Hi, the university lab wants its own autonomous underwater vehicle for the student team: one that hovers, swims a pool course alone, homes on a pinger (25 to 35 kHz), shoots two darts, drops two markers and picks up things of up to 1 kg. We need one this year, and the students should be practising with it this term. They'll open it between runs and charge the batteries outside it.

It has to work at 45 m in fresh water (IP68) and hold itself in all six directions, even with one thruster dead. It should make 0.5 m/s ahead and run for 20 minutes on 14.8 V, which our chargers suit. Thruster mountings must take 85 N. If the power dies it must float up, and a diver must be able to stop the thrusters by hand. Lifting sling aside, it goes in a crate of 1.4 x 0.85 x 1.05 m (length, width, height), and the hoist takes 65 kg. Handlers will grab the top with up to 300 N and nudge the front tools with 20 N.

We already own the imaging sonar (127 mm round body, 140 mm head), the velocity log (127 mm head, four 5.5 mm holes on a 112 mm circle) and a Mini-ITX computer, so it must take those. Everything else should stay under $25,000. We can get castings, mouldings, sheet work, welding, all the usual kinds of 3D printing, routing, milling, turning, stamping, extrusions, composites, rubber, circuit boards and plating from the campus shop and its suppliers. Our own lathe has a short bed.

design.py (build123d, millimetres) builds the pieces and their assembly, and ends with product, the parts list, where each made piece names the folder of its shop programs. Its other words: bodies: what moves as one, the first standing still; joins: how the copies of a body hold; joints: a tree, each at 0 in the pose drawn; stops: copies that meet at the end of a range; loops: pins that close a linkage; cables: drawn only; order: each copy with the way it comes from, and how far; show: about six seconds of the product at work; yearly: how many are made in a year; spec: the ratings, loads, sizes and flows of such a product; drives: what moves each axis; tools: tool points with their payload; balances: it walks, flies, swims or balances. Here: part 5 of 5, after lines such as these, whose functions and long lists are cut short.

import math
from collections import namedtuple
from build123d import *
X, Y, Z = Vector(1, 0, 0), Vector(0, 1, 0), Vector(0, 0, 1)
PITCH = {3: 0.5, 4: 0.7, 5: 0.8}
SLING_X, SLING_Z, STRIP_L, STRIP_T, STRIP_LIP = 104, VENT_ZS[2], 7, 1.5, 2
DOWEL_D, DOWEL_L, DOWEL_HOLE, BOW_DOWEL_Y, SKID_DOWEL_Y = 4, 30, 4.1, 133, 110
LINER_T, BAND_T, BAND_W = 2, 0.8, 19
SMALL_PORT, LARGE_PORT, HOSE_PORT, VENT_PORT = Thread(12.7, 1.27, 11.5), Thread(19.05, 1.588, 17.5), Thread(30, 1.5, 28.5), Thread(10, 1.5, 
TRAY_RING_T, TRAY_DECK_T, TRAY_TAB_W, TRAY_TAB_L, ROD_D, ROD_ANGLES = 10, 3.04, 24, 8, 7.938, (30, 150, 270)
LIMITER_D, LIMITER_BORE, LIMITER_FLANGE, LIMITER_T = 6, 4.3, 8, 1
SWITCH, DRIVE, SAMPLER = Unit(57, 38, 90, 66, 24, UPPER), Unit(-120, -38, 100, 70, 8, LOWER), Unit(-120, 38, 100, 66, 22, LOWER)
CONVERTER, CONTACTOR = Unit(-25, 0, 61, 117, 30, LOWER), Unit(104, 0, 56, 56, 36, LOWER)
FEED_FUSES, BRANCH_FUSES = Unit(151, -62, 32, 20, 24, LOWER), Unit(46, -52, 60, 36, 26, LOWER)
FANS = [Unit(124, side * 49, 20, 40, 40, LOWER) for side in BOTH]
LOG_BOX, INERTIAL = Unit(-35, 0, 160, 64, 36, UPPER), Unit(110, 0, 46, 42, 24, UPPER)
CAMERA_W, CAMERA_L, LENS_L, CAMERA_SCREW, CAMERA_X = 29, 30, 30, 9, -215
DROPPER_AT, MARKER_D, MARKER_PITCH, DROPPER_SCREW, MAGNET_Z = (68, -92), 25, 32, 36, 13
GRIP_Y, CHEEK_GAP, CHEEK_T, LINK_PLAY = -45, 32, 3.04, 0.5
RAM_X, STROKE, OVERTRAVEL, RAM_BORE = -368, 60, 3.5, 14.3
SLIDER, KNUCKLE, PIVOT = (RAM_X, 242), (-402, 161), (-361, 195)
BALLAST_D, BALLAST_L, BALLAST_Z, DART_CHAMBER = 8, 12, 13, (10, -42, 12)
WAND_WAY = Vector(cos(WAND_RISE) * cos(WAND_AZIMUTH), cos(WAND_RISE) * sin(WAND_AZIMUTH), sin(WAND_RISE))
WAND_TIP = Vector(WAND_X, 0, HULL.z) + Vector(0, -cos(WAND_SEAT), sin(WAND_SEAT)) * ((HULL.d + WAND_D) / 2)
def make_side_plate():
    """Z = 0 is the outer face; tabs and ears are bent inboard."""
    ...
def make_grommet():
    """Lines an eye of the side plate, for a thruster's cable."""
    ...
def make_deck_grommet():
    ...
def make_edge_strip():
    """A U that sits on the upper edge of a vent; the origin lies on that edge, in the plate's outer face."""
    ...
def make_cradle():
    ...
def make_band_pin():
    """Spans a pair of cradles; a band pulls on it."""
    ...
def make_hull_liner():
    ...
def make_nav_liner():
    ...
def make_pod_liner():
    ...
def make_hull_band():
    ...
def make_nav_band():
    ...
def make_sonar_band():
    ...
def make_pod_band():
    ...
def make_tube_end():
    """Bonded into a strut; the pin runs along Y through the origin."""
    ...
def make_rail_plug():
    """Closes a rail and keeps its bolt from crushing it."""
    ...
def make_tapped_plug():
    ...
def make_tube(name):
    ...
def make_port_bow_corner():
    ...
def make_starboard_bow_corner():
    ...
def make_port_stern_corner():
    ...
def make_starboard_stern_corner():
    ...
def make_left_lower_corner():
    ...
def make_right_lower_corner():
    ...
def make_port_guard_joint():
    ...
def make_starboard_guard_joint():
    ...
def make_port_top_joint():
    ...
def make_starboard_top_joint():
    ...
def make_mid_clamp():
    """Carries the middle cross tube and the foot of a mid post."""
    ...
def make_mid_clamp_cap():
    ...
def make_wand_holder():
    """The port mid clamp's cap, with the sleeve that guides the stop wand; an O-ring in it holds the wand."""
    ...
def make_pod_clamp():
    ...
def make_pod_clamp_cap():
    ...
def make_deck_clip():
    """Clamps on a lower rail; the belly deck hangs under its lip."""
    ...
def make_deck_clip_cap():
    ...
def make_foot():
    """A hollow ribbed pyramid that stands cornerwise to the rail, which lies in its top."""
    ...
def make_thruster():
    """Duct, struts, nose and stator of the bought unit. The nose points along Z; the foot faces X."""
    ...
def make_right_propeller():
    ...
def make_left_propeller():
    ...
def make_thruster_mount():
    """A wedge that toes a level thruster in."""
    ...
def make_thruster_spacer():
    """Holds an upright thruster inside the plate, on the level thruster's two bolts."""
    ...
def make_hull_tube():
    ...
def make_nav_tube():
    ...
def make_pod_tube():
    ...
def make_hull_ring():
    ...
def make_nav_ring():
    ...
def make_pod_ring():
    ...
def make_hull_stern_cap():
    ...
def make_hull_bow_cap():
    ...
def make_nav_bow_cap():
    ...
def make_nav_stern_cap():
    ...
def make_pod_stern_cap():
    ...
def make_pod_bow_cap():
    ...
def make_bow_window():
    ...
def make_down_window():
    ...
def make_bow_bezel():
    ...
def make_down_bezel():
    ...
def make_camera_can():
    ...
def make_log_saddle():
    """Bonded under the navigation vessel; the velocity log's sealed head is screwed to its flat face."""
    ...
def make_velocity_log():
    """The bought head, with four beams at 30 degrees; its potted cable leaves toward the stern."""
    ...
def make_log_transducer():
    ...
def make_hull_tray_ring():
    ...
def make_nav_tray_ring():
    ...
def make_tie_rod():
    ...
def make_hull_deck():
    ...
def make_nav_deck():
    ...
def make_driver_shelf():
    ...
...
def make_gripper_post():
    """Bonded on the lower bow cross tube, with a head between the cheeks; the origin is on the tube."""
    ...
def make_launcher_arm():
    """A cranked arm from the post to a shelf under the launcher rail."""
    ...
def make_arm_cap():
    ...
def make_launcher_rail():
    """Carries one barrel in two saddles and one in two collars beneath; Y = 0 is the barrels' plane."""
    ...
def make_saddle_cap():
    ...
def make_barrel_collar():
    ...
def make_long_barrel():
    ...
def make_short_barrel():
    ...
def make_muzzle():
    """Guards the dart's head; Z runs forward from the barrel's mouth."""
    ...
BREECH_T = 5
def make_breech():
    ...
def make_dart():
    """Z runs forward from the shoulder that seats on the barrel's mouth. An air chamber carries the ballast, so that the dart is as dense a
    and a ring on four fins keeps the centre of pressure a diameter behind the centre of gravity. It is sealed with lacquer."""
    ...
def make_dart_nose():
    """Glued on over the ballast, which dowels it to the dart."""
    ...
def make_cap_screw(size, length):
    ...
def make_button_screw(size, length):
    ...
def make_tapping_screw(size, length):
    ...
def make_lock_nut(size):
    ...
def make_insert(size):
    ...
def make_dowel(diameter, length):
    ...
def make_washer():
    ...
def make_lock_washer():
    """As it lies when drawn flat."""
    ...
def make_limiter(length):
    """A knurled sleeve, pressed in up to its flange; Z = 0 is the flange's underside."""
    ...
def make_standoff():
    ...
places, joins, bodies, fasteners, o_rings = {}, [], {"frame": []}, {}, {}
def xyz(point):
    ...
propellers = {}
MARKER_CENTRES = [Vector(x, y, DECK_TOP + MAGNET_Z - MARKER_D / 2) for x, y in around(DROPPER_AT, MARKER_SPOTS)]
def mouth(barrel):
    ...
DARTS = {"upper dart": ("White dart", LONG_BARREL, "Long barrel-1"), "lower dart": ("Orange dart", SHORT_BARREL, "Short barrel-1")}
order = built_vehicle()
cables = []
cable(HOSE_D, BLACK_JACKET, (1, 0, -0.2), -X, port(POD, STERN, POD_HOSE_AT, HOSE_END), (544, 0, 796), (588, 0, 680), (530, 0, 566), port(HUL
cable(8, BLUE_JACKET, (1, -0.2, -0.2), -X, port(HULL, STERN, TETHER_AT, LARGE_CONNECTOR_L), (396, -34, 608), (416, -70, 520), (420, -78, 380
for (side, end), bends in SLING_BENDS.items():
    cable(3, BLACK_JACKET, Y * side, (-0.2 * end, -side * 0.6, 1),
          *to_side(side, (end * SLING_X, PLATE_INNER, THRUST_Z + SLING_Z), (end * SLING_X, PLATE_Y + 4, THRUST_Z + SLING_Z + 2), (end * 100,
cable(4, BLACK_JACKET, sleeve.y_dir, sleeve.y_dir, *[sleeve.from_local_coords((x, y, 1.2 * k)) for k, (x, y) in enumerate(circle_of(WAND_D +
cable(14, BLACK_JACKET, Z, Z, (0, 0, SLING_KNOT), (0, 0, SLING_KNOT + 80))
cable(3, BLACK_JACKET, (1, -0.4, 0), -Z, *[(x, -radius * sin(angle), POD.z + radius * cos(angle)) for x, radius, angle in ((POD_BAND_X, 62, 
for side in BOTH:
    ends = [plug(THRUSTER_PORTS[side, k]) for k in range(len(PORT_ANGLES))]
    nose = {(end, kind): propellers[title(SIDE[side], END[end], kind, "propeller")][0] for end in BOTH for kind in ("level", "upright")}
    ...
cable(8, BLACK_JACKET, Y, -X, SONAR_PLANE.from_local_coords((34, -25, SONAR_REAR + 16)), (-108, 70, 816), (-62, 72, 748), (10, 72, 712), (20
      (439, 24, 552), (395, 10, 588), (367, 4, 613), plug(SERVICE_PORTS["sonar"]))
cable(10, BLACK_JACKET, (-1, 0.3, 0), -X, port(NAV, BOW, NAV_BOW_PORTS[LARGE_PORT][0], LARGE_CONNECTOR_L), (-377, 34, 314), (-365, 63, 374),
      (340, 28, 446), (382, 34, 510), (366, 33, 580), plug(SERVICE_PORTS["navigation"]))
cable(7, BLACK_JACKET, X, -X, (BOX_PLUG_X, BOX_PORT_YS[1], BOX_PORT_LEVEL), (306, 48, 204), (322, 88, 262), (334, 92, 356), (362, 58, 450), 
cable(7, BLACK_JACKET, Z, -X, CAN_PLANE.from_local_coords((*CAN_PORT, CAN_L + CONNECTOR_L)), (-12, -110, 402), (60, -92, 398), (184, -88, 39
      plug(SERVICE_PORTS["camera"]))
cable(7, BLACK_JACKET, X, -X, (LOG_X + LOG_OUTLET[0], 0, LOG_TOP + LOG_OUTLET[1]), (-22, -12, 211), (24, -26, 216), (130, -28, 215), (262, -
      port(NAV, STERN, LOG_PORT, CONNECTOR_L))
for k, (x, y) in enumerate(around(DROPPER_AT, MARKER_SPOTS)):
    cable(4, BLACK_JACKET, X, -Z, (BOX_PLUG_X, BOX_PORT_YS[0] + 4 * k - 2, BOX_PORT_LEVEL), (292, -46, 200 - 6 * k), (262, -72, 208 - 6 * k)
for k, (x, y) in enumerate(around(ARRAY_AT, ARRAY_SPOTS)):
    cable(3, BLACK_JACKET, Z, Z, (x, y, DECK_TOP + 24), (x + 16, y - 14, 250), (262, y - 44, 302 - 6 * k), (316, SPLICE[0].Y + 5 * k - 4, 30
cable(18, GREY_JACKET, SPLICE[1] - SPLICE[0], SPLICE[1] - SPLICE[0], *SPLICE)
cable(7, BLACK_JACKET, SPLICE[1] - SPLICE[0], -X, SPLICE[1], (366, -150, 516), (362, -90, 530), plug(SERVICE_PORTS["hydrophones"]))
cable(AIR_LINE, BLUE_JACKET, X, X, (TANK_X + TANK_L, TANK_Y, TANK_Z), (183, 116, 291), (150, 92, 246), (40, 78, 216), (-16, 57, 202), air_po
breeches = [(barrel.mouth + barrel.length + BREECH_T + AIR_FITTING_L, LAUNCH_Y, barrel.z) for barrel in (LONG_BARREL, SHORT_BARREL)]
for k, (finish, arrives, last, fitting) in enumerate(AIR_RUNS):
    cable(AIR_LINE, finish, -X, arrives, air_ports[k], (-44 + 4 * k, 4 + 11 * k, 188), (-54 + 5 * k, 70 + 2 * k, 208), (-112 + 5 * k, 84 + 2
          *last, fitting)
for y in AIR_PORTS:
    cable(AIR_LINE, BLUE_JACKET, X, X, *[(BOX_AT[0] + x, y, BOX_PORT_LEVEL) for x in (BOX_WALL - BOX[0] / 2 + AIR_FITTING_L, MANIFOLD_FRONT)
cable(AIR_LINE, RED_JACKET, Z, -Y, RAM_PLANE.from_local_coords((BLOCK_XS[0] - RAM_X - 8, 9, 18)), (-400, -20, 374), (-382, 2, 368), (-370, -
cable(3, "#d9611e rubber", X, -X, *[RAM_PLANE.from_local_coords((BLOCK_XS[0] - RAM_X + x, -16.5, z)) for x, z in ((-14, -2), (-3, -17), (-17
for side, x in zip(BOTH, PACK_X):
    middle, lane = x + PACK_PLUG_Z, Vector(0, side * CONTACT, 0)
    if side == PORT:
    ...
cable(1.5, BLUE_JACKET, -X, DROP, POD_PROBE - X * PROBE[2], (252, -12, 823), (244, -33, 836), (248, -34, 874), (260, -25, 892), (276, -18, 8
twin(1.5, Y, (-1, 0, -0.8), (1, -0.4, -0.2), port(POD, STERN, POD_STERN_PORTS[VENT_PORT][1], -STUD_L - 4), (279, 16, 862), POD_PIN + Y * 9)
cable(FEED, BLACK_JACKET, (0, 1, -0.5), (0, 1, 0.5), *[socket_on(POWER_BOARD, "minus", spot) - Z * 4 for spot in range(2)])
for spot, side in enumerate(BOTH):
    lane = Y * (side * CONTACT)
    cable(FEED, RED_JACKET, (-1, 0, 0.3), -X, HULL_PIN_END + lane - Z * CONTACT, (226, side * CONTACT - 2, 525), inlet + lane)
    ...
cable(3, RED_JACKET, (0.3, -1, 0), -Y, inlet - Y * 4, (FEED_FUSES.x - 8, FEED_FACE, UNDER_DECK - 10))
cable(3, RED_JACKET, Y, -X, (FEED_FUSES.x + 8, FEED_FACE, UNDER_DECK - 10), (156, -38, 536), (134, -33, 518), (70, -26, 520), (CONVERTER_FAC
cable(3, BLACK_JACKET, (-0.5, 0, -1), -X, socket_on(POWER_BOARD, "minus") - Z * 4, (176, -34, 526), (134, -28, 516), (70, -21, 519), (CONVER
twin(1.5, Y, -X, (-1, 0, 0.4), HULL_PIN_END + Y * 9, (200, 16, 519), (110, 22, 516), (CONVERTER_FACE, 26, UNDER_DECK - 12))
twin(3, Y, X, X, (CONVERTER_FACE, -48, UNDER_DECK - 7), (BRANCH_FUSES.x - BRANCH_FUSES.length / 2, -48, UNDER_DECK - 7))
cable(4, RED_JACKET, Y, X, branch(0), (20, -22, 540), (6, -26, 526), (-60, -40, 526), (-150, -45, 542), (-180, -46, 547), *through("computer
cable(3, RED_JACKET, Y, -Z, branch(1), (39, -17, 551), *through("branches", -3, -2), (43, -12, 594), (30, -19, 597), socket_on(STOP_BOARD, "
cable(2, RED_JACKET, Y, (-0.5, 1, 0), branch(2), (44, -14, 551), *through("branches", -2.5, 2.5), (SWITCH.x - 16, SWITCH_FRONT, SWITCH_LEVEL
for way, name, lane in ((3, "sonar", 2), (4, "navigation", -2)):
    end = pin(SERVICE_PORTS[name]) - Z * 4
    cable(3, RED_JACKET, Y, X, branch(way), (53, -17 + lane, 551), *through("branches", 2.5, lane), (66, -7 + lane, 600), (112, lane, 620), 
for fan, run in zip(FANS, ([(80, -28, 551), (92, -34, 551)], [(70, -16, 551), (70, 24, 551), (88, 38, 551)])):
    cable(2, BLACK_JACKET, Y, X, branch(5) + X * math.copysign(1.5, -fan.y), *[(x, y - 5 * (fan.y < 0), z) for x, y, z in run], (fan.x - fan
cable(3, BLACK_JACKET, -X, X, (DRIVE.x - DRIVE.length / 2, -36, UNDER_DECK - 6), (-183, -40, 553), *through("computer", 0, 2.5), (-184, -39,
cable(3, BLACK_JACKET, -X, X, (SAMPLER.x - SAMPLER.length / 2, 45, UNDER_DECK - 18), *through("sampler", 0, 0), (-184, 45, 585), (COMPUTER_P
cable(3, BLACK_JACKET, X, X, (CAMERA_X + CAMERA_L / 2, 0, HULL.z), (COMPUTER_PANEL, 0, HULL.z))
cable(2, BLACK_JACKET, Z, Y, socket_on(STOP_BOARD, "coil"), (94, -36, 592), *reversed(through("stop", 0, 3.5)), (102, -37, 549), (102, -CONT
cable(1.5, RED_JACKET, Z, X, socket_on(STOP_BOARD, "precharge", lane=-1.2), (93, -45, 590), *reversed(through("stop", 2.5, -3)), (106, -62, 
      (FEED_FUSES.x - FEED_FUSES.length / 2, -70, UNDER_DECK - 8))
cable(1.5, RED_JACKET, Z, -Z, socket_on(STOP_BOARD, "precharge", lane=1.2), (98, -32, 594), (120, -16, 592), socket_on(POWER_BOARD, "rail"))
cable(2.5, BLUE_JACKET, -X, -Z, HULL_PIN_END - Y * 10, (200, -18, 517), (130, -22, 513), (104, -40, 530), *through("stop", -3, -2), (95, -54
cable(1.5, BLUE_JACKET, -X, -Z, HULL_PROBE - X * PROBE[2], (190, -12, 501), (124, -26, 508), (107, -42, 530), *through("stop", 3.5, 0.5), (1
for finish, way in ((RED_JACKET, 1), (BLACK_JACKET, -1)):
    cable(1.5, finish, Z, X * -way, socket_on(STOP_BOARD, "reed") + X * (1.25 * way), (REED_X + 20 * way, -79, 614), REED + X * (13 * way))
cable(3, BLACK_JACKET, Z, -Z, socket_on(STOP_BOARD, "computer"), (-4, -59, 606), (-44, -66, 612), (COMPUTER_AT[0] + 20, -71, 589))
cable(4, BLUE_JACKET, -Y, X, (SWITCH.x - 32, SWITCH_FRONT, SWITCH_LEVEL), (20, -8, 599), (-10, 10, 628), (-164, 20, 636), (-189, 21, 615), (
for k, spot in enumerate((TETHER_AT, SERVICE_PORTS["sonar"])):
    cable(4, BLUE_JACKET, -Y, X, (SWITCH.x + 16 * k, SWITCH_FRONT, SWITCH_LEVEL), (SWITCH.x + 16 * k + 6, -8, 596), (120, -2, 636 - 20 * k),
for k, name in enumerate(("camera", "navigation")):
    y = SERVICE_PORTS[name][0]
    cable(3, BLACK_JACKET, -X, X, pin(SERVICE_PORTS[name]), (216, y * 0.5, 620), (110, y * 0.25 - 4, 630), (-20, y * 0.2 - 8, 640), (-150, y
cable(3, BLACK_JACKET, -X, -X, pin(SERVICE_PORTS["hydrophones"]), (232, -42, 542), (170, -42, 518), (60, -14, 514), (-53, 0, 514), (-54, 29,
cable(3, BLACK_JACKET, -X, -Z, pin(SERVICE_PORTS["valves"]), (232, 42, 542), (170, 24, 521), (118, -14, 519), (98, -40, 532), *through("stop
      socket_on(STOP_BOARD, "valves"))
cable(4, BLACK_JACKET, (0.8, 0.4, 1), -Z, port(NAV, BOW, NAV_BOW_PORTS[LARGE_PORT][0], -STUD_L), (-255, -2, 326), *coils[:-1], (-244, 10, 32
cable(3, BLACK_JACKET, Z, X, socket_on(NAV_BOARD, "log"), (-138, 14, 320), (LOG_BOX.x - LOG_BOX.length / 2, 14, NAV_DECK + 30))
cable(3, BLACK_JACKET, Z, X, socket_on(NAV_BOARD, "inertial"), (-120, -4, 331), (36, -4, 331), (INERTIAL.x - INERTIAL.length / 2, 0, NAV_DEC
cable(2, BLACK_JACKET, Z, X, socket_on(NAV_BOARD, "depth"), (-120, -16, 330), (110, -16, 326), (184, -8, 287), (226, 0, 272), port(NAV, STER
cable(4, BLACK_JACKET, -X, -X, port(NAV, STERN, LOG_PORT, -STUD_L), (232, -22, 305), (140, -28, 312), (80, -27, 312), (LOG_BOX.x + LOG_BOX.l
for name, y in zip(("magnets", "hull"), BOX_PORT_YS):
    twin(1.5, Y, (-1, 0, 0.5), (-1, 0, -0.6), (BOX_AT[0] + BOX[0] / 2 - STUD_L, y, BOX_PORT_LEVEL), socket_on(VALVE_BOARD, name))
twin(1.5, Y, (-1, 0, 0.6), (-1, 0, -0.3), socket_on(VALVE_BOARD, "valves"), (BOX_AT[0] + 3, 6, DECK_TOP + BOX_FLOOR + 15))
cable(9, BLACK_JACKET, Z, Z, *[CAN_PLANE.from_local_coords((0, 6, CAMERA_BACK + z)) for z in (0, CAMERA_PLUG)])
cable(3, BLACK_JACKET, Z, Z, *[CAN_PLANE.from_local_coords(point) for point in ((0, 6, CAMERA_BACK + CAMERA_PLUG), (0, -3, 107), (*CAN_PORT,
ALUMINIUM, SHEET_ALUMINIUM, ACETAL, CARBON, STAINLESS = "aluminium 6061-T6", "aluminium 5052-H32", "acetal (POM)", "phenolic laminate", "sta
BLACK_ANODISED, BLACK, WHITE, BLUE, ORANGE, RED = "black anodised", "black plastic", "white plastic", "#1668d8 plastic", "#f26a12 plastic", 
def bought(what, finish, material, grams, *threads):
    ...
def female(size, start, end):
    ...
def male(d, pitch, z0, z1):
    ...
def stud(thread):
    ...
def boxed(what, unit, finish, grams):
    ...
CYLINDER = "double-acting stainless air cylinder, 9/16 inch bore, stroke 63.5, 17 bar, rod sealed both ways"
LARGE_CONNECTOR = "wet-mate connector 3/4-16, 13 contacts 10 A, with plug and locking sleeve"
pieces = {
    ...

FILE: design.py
    "Converter": boxed("DC-DC converter 9 to 36 V in, 12 V 200 W out, with current limit and remote on/off", CONVERTER, BLACK_ANODISED, 350),
    "Contactor": boxed("sealed DC contactor 24 V 250 A, coil 12 V 0.35 A", CONTACTOR, BLACK, 280),
    "Feed fuse holder": boxed("two-way holder with blade fuses 32 V, 20 A and 2 A", FEED_FUSES, BLACK, 25),
    "Fuse block": boxed("six-way fuse block with negative bus and blade fuses 32 V, 1 to 10 A", BRANCH_FUSES, BLACK, 80),
    "Leak probe": bought("leak probe with sponge tip, 5 V", WHITE, "FR4", 1),
    "Fan": boxed("fan 12 V 1.5 W", FANS[0], BLACK, 30),
    "Camera": bought("machine vision camera with lens, USB 5 V 3 W", BLACK, ALUMINIUM, 95, *[female(3, (0, -CAMERA_W / 2, z), (0, 7 - CAMERA_W / 2, z)) for z in (-CAMERA_SCREW, CAMERA_SCREW)]),
    "Reed switch": bought("reed switch, normally open, 15 to 20 AT, 100 V 1 A", BLACK, "ABS", 3),
    "Wand magnet": {"bought": "MAGNET 12x10"},
    "Battery pack": bought("lithium-polymer battery pack 14.8 V 8 Ah 30 C with protection, thermistor and balance socket", "#2d3f8c plastic", "PVC", 720),
    "Pack plug": bought("keyed two-pole battery plug 150 A", RED, "PA6-GF30", 18),
    "Pack strap": bought("hook-and-loop strap 20 mm", "black fabric", "fabric", 5),
    "Fuse": bought("bolt-down fuse 32 V 125 A in holder", BLACK, "PA6-GF30", 25),
    "Main switch": bought("through-hull rotary switch M10, 60 V 1 A, with O-ring", BLACK_ANODISED, ALUMINIUM, 20, stud(VENT_PORT)),
    "Connector": bought("wet-mate connector 1/2-20, 8 contacts 5 A, with O-ring, plug and sleeve", "black rubber", STAINLESS, 45, stud(SMALL_PORT)),
    "Thruster connector": bought("wet-mate connector 1/2-20, 3 contacts 25 A, with O-ring, plug and sleeve", "black rubber", STAINLESS, 45, stud(SMALL_PORT)),
    "Large connector": bought(LARGE_CONNECTOR, "black rubber", STAINLESS, 110, stud(LARGE_PORT)),
    "Locking sleeve": bought(LARGE_CONNECTOR, "#8f2630 plastic", ACETAL, 30),
    "Vent plug": bought("vent plug M10 with O-ring", BLACK_ANODISED, ALUMINIUM, 12, stud(VENT_PORT)),
    "Relief valve": bought("pressure relief valve M10 with O-ring and hand vent, opens at 0.7 bar", BLACK_ANODISED, ALUMINIUM, 14, stud(VENT_PORT)),
    "Power socket": bought("sealed bulkhead socket M30 x 1.5, 4 contacts 120 A and 6 of 2 A, with O-ring", "#77716c anodised", ALUMINIUM, 110, stud(HOSE_PORT), male(COUPLING.d, COUPLING.pitch, *reversed(COUPLING_ZS))),
    "Power plug": bought("sealed plug, 4 contacts 120 A and 6 of 2 A, with locking ring and tail for 32 mm hose", "#77716c anodised", ALUMINIUM, 160,
                         {**male(COUPLING.d, COUPLING.pitch, *COUPLING_ZS), "male": False}),
    "Hose cuff": bought("moulded hose cuff 32 mm", "black rubber", "rubber", 90),
    "Grommet": bought("rubber grommet for a 22 mm hole", "black rubber", "rubber EPDM", 2),
    "Deck grommet": bought("rubber grommet for a 19 mm hole", "black rubber", "rubber EPDM", 1),
    "Edge strip": bought(f"self-adhesive U edge strip for 3.5 mm sheet, {STRIP_L} long", "black rubber", "rubber EPDM", 0.2),
    "Lock washer M5": bought("ribbed locking washer M5, 5.3 x 9 x 0.6", "stainless steel", STAINLESS, 0.2),
    "Tray ring sleeve": bought(f"flanged knurled compression limiter sleeve M4, {LIMITER_D} x {TRAY_RING_T}", "stainless steel", STAINLESS, 1.4),
    "Sled sleeve": bought(f"flanged knurled compression limiter sleeve M4, {LIMITER_D} x {SLED_DISC}", "stainless steel", STAINLESS, 0.9),
    "Hose clip": bought("hose clip 42 mm", "stainless steel", STAINLESS, 14),
    **{name: bought(f"T-bolt band clamp {BAND_W} x {BAND_T} x {length}", "stainless steel", STAINLESS, grams) | {"flexible": True}
       for name, length, grams in (("Hull band", 780, 130), ("Nav band", 560, 105), ("Sonar band", 480, 90), ("Pod band", 420, 85))},
    "Low pod cord": bought("ball bungee cord 5 x 500", "black rubber", "rubber", 16),
    "High pod cord": bought("ball bungee cord 5 x 500, second", "black rubber", "rubber", 16),
    "Float cord": bought("ball bungee cord 5 x 650", "black rubber", "rubber", 20),
    "Float tie": bought("cable tie 4.8 x 700", BLACK, "PA6", 4),
    "Upper pad tie": bought("cable tie 2.5 x 120", BLACK, "PA6", 1),
    "Lower pad tie": bought("cable tie 2.5 x 100", BLACK, "PA6", 1),
    "Air tank": bought("aluminium air bottle 0.2 l 200 bar with burst disc and a regulator that holds 5.5 bar over the water round it", "black paint", ALUMINIUM, 620),
    "Valve manifold": bought("manifold of six solenoid valves 12 V 1 W, 12 bar, with piped exhaust and a back-pressure check in the exhaust of each valve", "aluminium", ALUMINIUM, 210),
    "Exhaust valve": bought("exhaust check valve M5 with seal, opens at 0.3 bar", "stainless steel", STAINLESS, 5, male(5, PITCH[5], 0, -5)),
    "Check valve": bought("non-return valve M5 with seal and cap nut for 4 mm tube, opens at 0.3 bar, 16 bar", "stainless steel", STAINLESS, 9, male(5, PITCH[5], 0, -5)),
    "Lid O-ring": bought("O-ring AS568-165, 164.77 x 2.62", "black rubber", "rubber NBR", 3.5),
    "Air fitting": bought("compression fitting M5 with seal for 4 mm tube, 16 bar from either side", "nickel", "brass C360", 5, male(5, PITCH[5], 0, -5)),
    "Air cylinder": bought(CYLINDER, "stainless steel", "stainless steel 304", 70, male(RAM_THREAD.d, RAM_THREAD.pitch, 0, -RAM_NOSE)),
    "Cylinder rod": bought(CYLINDER, "stainless steel", "stainless steel 304", 25, male(ROD_THREAD.d, ROD_THREAD.pitch, ROD_TIP + 12.7, ROD_TIP)),
    "Flow valve": bought("air flow control valve with cap nuts for 4 mm tube", "#c9cbd2 plastic", ACETAL, 45),
    "Release magnet": bought("potted release electromagnet 20 x 15, 12 V 3 W, holds 20 N unpowered", "nickel", "mild steel S235", 25),
    "Marker": {"bought": f"BALL {MARKER_D}", "finish": "stainless steel", "material": "stainless steel 420"},
    "Hydrophone": bought("hydrophone 12 mm, 1 to 120 kHz", "black rubber", "rubber", 12),
    "Dart ballast": {"bought": f"ISO2338 {BALLAST_D}x{BALLAST_L}", "finish": "stainless steel", "material": STAINLESS},
    "Board spacer": bought("nylon spacer M3 x 3.4", WHITE, "PA6", 0.1),
    **{name: {"bought": what, "finish": "stainless steel", "material": STAINLESS} for name, what in fasteners.items()},
    **{name: {"bought": f"ORING {inner:g}x{cord:g}", "material": "rubber NBR"} for name, (inner, cord) in o_rings.items()},
}


def placed(name, piece):
    return [place * piece for place in places[name]]


if __name__ == "__main__":
    assembly = Compound(children=[
        *placed("Side plate", make_side_plate()),  # Side plate
        *placed("Grommet", make_grommet()),  # Grommet
        *placed("Edge strip", make_edge_strip()),  # Edge strip
        *placed("Cradle", make_cradle()),  # Cradle
        *placed("Band pin", make_band_pin()),  # Band pin
        *placed("Hull liner", make_hull_liner()),  # Hull liner
        *placed("Nav liner", make_nav_liner()),  # Nav liner
        *placed("Lock washer M5", make_lock_washer()),  # Lock washer M5
        *placed("Button screw M5x16", make_button_screw(5, 16)),  # Button screw M5x16
        *placed("Hull stern cap", make_hull_stern_cap()),  # Hull stern cap
        *placed("Hull O-ring", make_o_ring(*o_rings["Hull O-ring"])),  # Hull O-ring
        *placed("Connector", make_connector()),  # Connector
        *placed("Thruster connector", make_connector()),  # Thruster connector
        *placed("Large connector", make_large_connector()),  # Large connector
        *placed("Locking sleeve", make_locking_sleeve()),  # Locking sleeve
        *placed("Power socket", make_power_socket()),  # Power socket
        *placed("Power plug", make_power_plug()),  # Power plug
        *placed("Hose cuff", make_hose_cuff()),  # Hose cuff
        *placed("Hose clip", make_hose_clip()),  # Hose clip
        *placed("Vent plug", make_vent_plug()),  # Vent plug
        *placed("Relief valve", make_relief_valve()),  # Relief valve
        *placed("Hull bow cap", make_hull_bow_cap()),  # Hull bow cap
        *placed("Hull deck", make_hull_deck()),  # Hull deck
        *placed("Standoff", make_standoff()),  # Standoff
        *placed("Network switch", make_unit(SWITCH)),  # Network switch
        *placed("Button screw M3x8", make_button_screw(3, 8)),  # Button screw M3x8
        *placed("Solid-state drive", make_unit(DRIVE)),  # Solid-state drive
        *placed("Hydrophone sampler", make_unit(SAMPLER)),  # Hydrophone sampler
        *placed("Converter", make_unit(CONVERTER)),  # Converter
        *placed("Contactor", make_unit(CONTACTOR)),  # Contactor
        *placed("Fan", make_unit(FANS[0])),  # Fan
        *placed("Feed fuse holder", make_unit(FEED_FUSES)),  # Feed fuse holder
        *placed("Fuse block", make_unit(BRANCH_FUSES)),  # Fuse block
        *placed("Deck grommet", make_deck_grommet()),  # Deck grommet
        *placed("Power board", make_power_board()),  # Power board
        *placed("Stop board", make_stop_board()),  # Stop board
        *placed("Computer", make_computer()),  # Computer
        *placed("Camera riser", make_camera_riser()),  # Camera riser
        *placed("Camera", make_camera()),  # Camera
        *placed("Button screw M3x16", make_button_screw(3, 16)),  # Button screw M3x16
        *placed("Shelf post", make_shelf_post()),  # Shelf post
        *placed("Driver shelf", make_driver_shelf()),  # Driver shelf
        *placed("Speed controller", make_speed_controller()),  # Speed controller
        *placed("Hull tray ring", make_hull_tray_ring()),  # Hull tray ring
        *placed("Tray ring sleeve", make_limiter(TRAY_RING_T)),  # Tray ring sleeve
        *placed("Tie rod", make_tie_rod()),  # Tie rod
        *placed("Reed clip", make_reed_clip()),  # Reed clip
        *placed("Reed switch", make_reed_switch()),  # Reed switch
        *placed("Leak probe", make_leak_probe()),  # Leak probe
        *placed("Cap screw M4x20", make_cap_screw(4, 20)),  # Cap screw M4x20
        *placed("Bow window O-ring", make_o_ring(*o_rings["Bow window O-ring"])),  # Bow window O-ring
        *placed("Bow window", make_bow_window()),  # Bow window
        *placed("Bow bezel", make_bow_bezel()),  # Bow bezel
        *placed("Cap screw M4x25", make_cap_screw(4, 25)),  # Cap screw M4x25
        *placed("Hull tube", make_hull_tube()),  # Hull tube
        *placed("Hull ring", make_hull_ring()),  # Hull ring
        *placed("Cap screw M5x20", make_cap_screw(5, 20)),  # Cap screw M5x20
        *placed("Cap screw M5x25", make_cap_screw(5, 25)),  # Cap screw M5x25
        *placed("Hull band", make_hull_band()),  # Hull band
        *placed("Nav bow cap", make_nav_bow_cap()),  # Nav bow cap
        *placed("Nav O-ring", make_o_ring(*o_rings["Nav O-ring"])),  # Nav O-ring
        *placed("Nav stern cap", make_nav_stern_cap()),  # Nav stern cap
        *placed("Depth sensor", make_depth_sensor()),  # Depth sensor
        *placed("Nav deck", make_nav_deck()),  # Nav deck
        *placed("Log electronics", make_unit(LOG_BOX)),  # Log electronics
        *placed("Inertial unit", make_unit(INERTIAL)),  # Inertial unit
        *placed("Nav board", make_nav_board()),  # Nav board
        *placed("Nav tray ring", make_nav_tray_ring()),  # Nav tray ring
        *placed("Nav tube", make_nav_tube()),  # Nav tube
        *placed("Nav ring", make_nav_ring()),  # Nav ring
        *placed("Log saddle", make_log_saddle()),  # Log saddle
        *placed("Face O-ring", make_o_ring(*o_rings["Face O-ring"])),  # Face O-ring
        *placed("Velocity log", make_velocity_log()),  # Velocity log
        *placed("Log transducer", make_log_transducer()),  # Log transducer
        *placed("Nav band", make_nav_band()),  # Nav band
        *placed("Upper cross tube", make_tube("Upper cross tube")),  # Upper cross tube
        *placed("Bow cross tube", make_tube("Bow cross tube")),  # Bow cross tube
        *placed("Dowel", make_dowel(DOWEL_D, DOWEL_L)),  # Dowel
        *placed("Sonar bracket", make_sonar_bracket()),  # Sonar bracket

        *placed("Insert M5", make_insert(5)),  # Insert M5
        *placed("Port bow corner", make_port_bow_corner()),  # Port bow corner
        *placed("Starboard bow corner", make_starboard_bow_corner()),  # Starboard bow corner
        *placed("Post tube", make_tube("Post tube")),  # Post tube
        *placed("Launcher post tube", make_tube("Launcher post tube")),  # Launcher post tube
        *placed("Tube end", make_tube_end()),  # Tube end
        *placed("Button screw M5x20", make_button_screw(5, 20)),  # Button screw M5x20
        *placed("Lock nut M5", make_lock_nut(5)),  # Lock nut M5
        *placed("Stern cross tube", make_tube("Stern cross tube")),  # Stern cross tube
        *placed("Stern float", make_stern_float()),  # Stern float
        *placed("Tapped plug", make_tapped_plug()),  # Tapped plug
        *placed("Port stern corner", make_port_stern_corner()),  # Port stern corner
        *placed("Starboard stern corner", make_starboard_stern_corner()),  # Starboard stern corner
        *placed("Lower cross tube", make_tube("Lower cross tube")),  # Lower cross tube
        *placed("Gripper post", make_gripper_post()),  # Gripper post
        *placed("Left lower corner", make_left_lower_corner()),  # Left lower corner
        *placed("Orange lower corner", make_right_lower_corner()),  # Orange lower corner
        *placed("Right lower corner", make_right_lower_corner()),  # Right lower corner
        *placed("Thruster", make_thruster()),  # Thruster
        *placed("Right propeller", make_right_propeller()),  # Right propeller
        *placed("Thruster spacer", make_thruster_spacer()),  # Thruster spacer
        *placed("Washer M3", make_washer()),  # Washer M3
        *placed("Button screw M3x12", make_button_screw(3, 12)),  # Button screw M3x12
        *placed("Cap screw M3x12", make_cap_screw(3, 12)),  # Cap screw M3x12
        *placed("Bow thruster mount", make_thruster_mount()),  # Bow thruster mount
        *placed("Left propeller", make_left_propeller()),  # Left propeller
        *placed("Stern thruster mount", make_thruster_mount()),  # Stern thruster mount
        *placed("Diagonal tube", make_tube("Diagonal tube")),  # Diagonal tube
        *placed("Belly deck", make_belly_deck()),  # Belly deck
        *placed("Valve box", make_valve_box()),  # Valve box
        *placed("Air fitting", make_air_fitting()),  # Air fitting
        *placed("Valve manifold", make_valve_manifold()),  # Valve manifold
        *placed("Cap screw M3x10", make_cap_screw(3, 10)),  # Cap screw M3x10
        *placed("Board spacer", make_board_spacer()),  # Board spacer
        *placed("Valve board", make_valve_board()),  # Valve board
        *placed("Exhaust valve", make_exhaust_valve()),  # Exhaust valve
        *placed("Check valve", make_check_valve()),  # Check valve
        *placed("Lid O-ring", make_lid_o_ring()),  # Lid O-ring
        *placed("Valve lid", make_valve_lid()),  # Valve lid
        *placed("Button screw M4x12", make_button_screw(4, 12)),  # Button screw M4x12
        *placed("Down bezel", make_down_bezel()),  # Down bezel
        *placed("Down window", make_down_window()),  # Down window
        *placed("Camera sleeve", make_camera_sleeve()),  # Camera sleeve
        *placed("Camera can", make_camera_can()),  # Camera can
        *placed("Cap screw M3x30", make_cap_screw(3, 30)),  # Cap screw M3x30
        *placed("Dropper", make_dropper()),  # Dropper
        *placed("Release magnet", make_release_magnet()),  # Release magnet
        *placed("Array block", make_array_block()),  # Array block
        *placed("Hydrophone", make_hydrophone()),  # Hydrophone
        *placed("Tank stand", make_tank_stand()),  # Tank stand
        *placed("Tapping screw 3.5x13", make_tapping_screw(3.5, 13)),  # Tapping screw 3.5x13
        *placed("Trim plate", make_trim_plate()),  # Trim plate
        *placed("Button screw M5x35", make_button_screw(5, 35)),  # Button screw M5x35
        *placed("Air tank", make_air_tank()),  # Air tank
        *placed("Button screw M4x25", make_button_screw(4, 25)),  # Button screw M4x25
        *placed("Lock nut M4", make_lock_nut(4)),  # Lock nut M4
        *placed("Deck clip", make_deck_clip()),  # Deck clip
        *placed("Insert M4", make_insert(4)),  # Insert M4
        *placed("Button screw M4x10", make_button_screw(4, 10)),  # Button screw M4x10
        *placed("Lower rail", make_tube("Lower rail")),  # Lower rail
        *placed("Rail plug", make_rail_plug()),  # Rail plug
        *placed("Deck clip cap", make_deck_clip_cap()),  # Deck clip cap
        *placed("Tapping screw 3.5x25", make_tapping_screw(3.5, 25)),  # Tapping screw 3.5x25
        *placed("Blue foot", make_foot()),  # Blue foot
        *placed("Cap screw M5x40", make_cap_screw(5, 40)),  # Cap screw M5x40
        *placed("Orange foot", make_foot()),  # Orange foot
        *placed("Pod cradle", make_pod_cradle()),  # Pod cradle
        *placed("Sonar spine", make_sonar_spine()),  # Sonar spine
        *placed("Mid clamp", make_mid_clamp()),  # Mid clamp
        *placed("Pod clamp", make_pod_clamp()),  # Pod clamp
        *placed("Upper rail", make_tube("Upper rail")),  # Upper rail
        *placed("Wand holder", make_wand_holder()),  # Wand holder
        *placed("Mid clamp cap", make_mid_clamp_cap()),  # Mid clamp cap
        *placed("Pod clamp cap", make_pod_clamp_cap()),  # Pod clamp cap
        *placed("Wand O-ring", make_o_ring(*o_rings["Wand O-ring"])),  # Wand O-ring
        *placed("Button screw M5x30", make_button_screw(5, 30)),  # Button screw M5x30
        *placed("Sonar", make_sonar()),  # Sonar
        *placed("Sonar collar", make_sonar_collar()),  # Sonar collar
        *placed("Sonar band", make_sonar_band()),  # Sonar band
        *placed("Pod stern cap", make_pod_stern_cap()),  # Pod stern cap
        *placed("Pod O-ring", make_o_ring(*o_rings["Pod O-ring"])),  # Pod O-ring
        *placed("Main switch", make_main_switch()),  # Main switch
        *placed("Pack sled", make_pack_sled()),  # Pack sled
        *placed("Sled sleeve", make_limiter(SLED_DISC)),  # Sled sleeve
        *placed("Fuse", make_fuse()),  # Fuse
        *placed("Tapping screw 3.5x9.5", make_tapping_screw(3.5, 9.5)),  # Tapping screw 3.5x9.5
        *placed("Battery pack", make_pack()),  # Battery pack
        *placed("Pack strap", make_pack_strap()),  # Pack strap
        *placed("Pack plug", make_pack_plug()),  # Pack plug
        *placed("Cap screw M4x16", make_cap_screw(4, 16)),  # Cap screw M4x16
        *placed("Pod bow cap", make_pod_bow_cap()),  # Pod bow cap
        *placed("Pod tube", make_pod_tube()),  # Pod tube
        *placed("Pod ring", make_pod_ring()),  # Pod ring
        *placed("Pod liner", make_pod_liner()),  # Pod liner
        *placed("Pod band", make_pod_band()),  # Pod band
        *placed("Low pod cord", make_low_pod_cord()),  # Low pod cord
        *placed("High pod cord", make_high_pod_cord()),  # High pod cord
        *placed("Guard cross tube", make_tube("Guard cross tube")),  # Guard cross tube
        *placed("Top cross tube", make_tube("Top cross tube")),  # Top cross tube
        *placed("Tapping screw 3.5x32", make_tapping_screw(3.5, 32)),  # Tapping screw 3.5x32
        *placed("Port guard joint", make_port_guard_joint()),  # Port guard joint
        *placed("Starboard guard joint", make_starboard_guard_joint()),  # Starboard guard joint
        *placed("Guard post tube", make_tube("Guard post tube")),  # Guard post tube
        *placed("Port top joint", make_port_top_joint()),  # Port top joint
        *placed("Starboard top joint", make_starboard_top_joint()),  # Starboard top joint
        *placed("Mid post tube", make_tube("Mid post tube")),  # Mid post tube
        *placed("Guard rail tube", make_tube("Guard rail tube")),  # Guard rail tube
        *placed("Brace tube", make_tube("Brace tube")),  # Brace tube
        *placed("Side float", make_side_float()),  # Side float
        *placed("Float cord", make_float_cord()),  # Float cord
        *placed("Float tie", make_float_tie()),  # Float tie
        *placed("Launcher arm", make_launcher_arm()),  # Launcher arm
        *placed("Launcher rail", make_launcher_rail()),  # Launcher rail
        *placed("Short barrel", make_short_barrel()),  # Short barrel
        *placed("Breech", make_breech()),  # Breech
        *placed("Barrel collar", make_barrel_collar()),  # Barrel collar
        *placed("Tapping screw 3.5x22", make_tapping_screw(3.5, 22)),  # Tapping screw 3.5x22
        *placed("Long barrel", make_long_barrel()),  # Long barrel
        *placed("Muzzle", make_muzzle()),  # Muzzle
        *placed("Black saddle cap", make_saddle_cap()),  # Black saddle cap
        *placed("Orange saddle cap", make_saddle_cap()),  # Orange saddle cap
        *placed("Arm cap", make_arm_cap()),  # Arm cap
        *placed("Ram block", make_ram_block()),  # Ram block
        *placed("Air cylinder", make_ram()),  # Air cylinder
        *placed("Cylinder rod", make_ram_rod()),  # Cylinder rod
        *placed("Slider", make_slider()),  # Slider
        *placed("Flow valve", make_flow_valve()),  # Flow valve
        *placed("Moving finger", make_moving_finger()),  # Moving finger
        *placed("Grip rib", make_grip_rib()),  # Grip rib
        *placed("Finger pad", make_finger_pad()),  # Finger pad
        *placed("Upper pad tie", make_pad_tie("Upper pad tie")),  # Upper pad tie
        *placed("Lower pad tie", make_pad_tie("Lower pad tie")),  # Lower pad tie
        *placed("Cheek", make_cheek()),  # Cheek
        *placed("Fixed finger", make_fixed_finger()),  # Fixed finger
        *placed("Jaw spacer", make_jaw_spacer()),  # Jaw spacer
        *placed("Pivot bush", make_pivot_bush()),  # Pivot bush
        *placed("Pivot collar", make_pivot_collar()),  # Pivot collar
        *placed("Button screw M4x45", make_button_screw(4, 45)),  # Button screw M4x45
        *placed("Button screw M4x40", make_button_screw(4, 40)),  # Button screw M4x40
        *placed("Link pin", make_link_pin()),  # Link pin
        *placed("Link", make_link()),  # Link
        *placed("White dart", make_dart()),  # White dart
        *placed("Dart ballast", make_dowel(BALLAST_D, BALLAST_L)),  # Dart ballast
        *placed("Dart nose", make_dart_nose()),  # Dart nose
        *placed("Dart O-ring", make_o_ring(*o_rings["Dart O-ring"])),  # Dart O-ring
        *placed("Orange dart", make_dart()),  # Orange dart
        *placed("Marker", make_marker()),  # Marker
        *placed("Wand tip", make_wand_tip()),  # Wand tip
        *placed("Wand magnet", make_magnet()),  # Wand magnet
        *placed("Wand tube", make_wand_tube()),  # Wand tube
        *placed("Wand grip", make_wand_grip()),  # Wand grip
        *placed("Wand knob", make_wand_knob()),  # Wand knob
    ])

joints = [{"name": name, "type": "hinge", "on": "frame", "moves": name, "at": xyz(plane.origin), "axis": xyz(plane.z_dir)} for name, (plane, _, _) in propellers.items()] + [
    {"name": "gripper", "type": "slide", "on": "frame", "moves": "gripper rod", "at": [RAM_X, GRIP_Y, SLIDER[1]], "axis": [0, 0, 1], "range": [-OVERTRAVEL, STROKE]},
    {"name": "links", "type": "hinge", "on": "gripper rod", "moves": "links", "at": [RAM_X, GRIP_Y, SLIDER[1]], "axis": [0, 1, 0]},
    {"name": "finger", "type": "hinge", "on": "frame", "moves": "finger", "at": [PIVOT[0], GRIP_Y, PIVOT[1]], "axis": [0, 1, 0]},
    {"name": "stop wand", "type": "slide", "on": "frame", "moves": "stop wand", "at": xyz(WAND_TIP), "axis": xyz(WAND_WAY), "range": [0, 130], "comes_out": True, "holds_by": ["Wand O-ring-1", "Wand tube-1"]},
    *[{"name": body, "type": "slide", "on": "frame", "moves": body, "at": xyz(mouth(barrel).origin), "axis": [-1, 0, 0], "range": [0, 150], "comes_out": True, "holds_by": [f"Dart O-ring-{k}", tube]}
      for k, (body, (_, barrel, tube)) in enumerate(DARTS.items(), 1)],
    *[{"name": f"marker {k}", "type": "slide", "on": "frame", "moves": f"marker {k}", "at": xyz(centre), "axis": [0, 0, -1], "range": [0, 100], "comes_out": True, "holds_by": [f"Release magnet-{k}", f"Marker-{k}"]}
      for k, centre in enumerate(MARKER_CENTRES, 1)]]

LEVEL_PROPELLERS, UPRIGHT_PROPELLERS = ([name for name in propellers if word in name] for word in ("level", "upright"))

product = {
    "name": "8 autonomous underwater vehicle",
    "yearly": 1,
    "pieces": pieces,
    "bodies": bodies,
    "joins": joins,
    "joints": joints,
    "loops": [{"between": ["links", "finger"], "at": [KNUCKLE[0], GRIP_Y, KNUCKLE[1]], "axis": [0, 1, 0]}],
    "stops": [{"joint": "gripper", "at": end, "between": ["Cylinder rod-1", "Air cylinder-1"]} for end in (-OVERTRAVEL, STROKE)],
    # Propellers: direct drive, 3500 rpm, 0.021 N m an ampere. Gripper: a 14.3 mm bore at 5.5 bar, less the rod's area for the pull.
    "drives": [{"joint": name, "by": [duct, rotor], "rated": 0.35, "peak": 0.5, "speed": 21000} for name, (_, duct, rotor) in propellers.items()] + [
        {"joint": "gripper", "by": ["Air cylinder-1", "Cylinder rod-1"], "rated": 78, "peak": 88, "speed": 100}],
    "tools": [{"on": "Moving finger-1", "at": [-395, GRIP_Y, 55], "payload_kg": 1}],
    # It swims: buoyancy carries it, and it need not stand on its feet
    "balances": True,
    "cables": cables,
    "order": order,
    "show": [{"move": {name: 1080 for name in UPRIGHT_PROPELLERS}, "seconds": 1, "steady": True},
             {"move": {name: 1440 for name in LEVEL_PROPELLERS} | {"gripper": STROKE}, "seconds": 1.4, "steady": True},
             {"move": {name: 2160 for name in UPRIGHT_PROPELLERS} | {"gripper": 0}, "seconds": 1.2},
             {"move": {name: 2520 for name in LEVEL_PROPELLERS} | {"upper dart": 150, "lower dart": 150}, "seconds": 1},
             {"move": {"marker 1": 100, "marker 2": 100}, "seconds": 0.7},
             {"move": {"stop wand": 100}, "seconds": 0.7}],
    "spec": {"grams": 55100, "volts": 14.8, "ip": 68, "depth_m": 45,
             "work": [{"drive": "gripper", "by": "fluid", "out": "finger", "travel": 75, "newtons": 1500, "rated": 78}],
             "loads": [{"on": duct, "newtons": 85, "way": xyz(plane.z_dir), "at": xyz(plane.origin)} for plane, duct, _ in list(propellers.values())[:2]],
             "flows": [{"of": "air", "bar": 5.5, "in": xyz(Vector(breech) - X * (AIR_FITTING_L + BREECH_T + 3)), "out": xyz(Vector(breech) - X * (AIR_FITTING_L + BREECH_T + 20)), "bore": 2} for breech in breeches]},
}
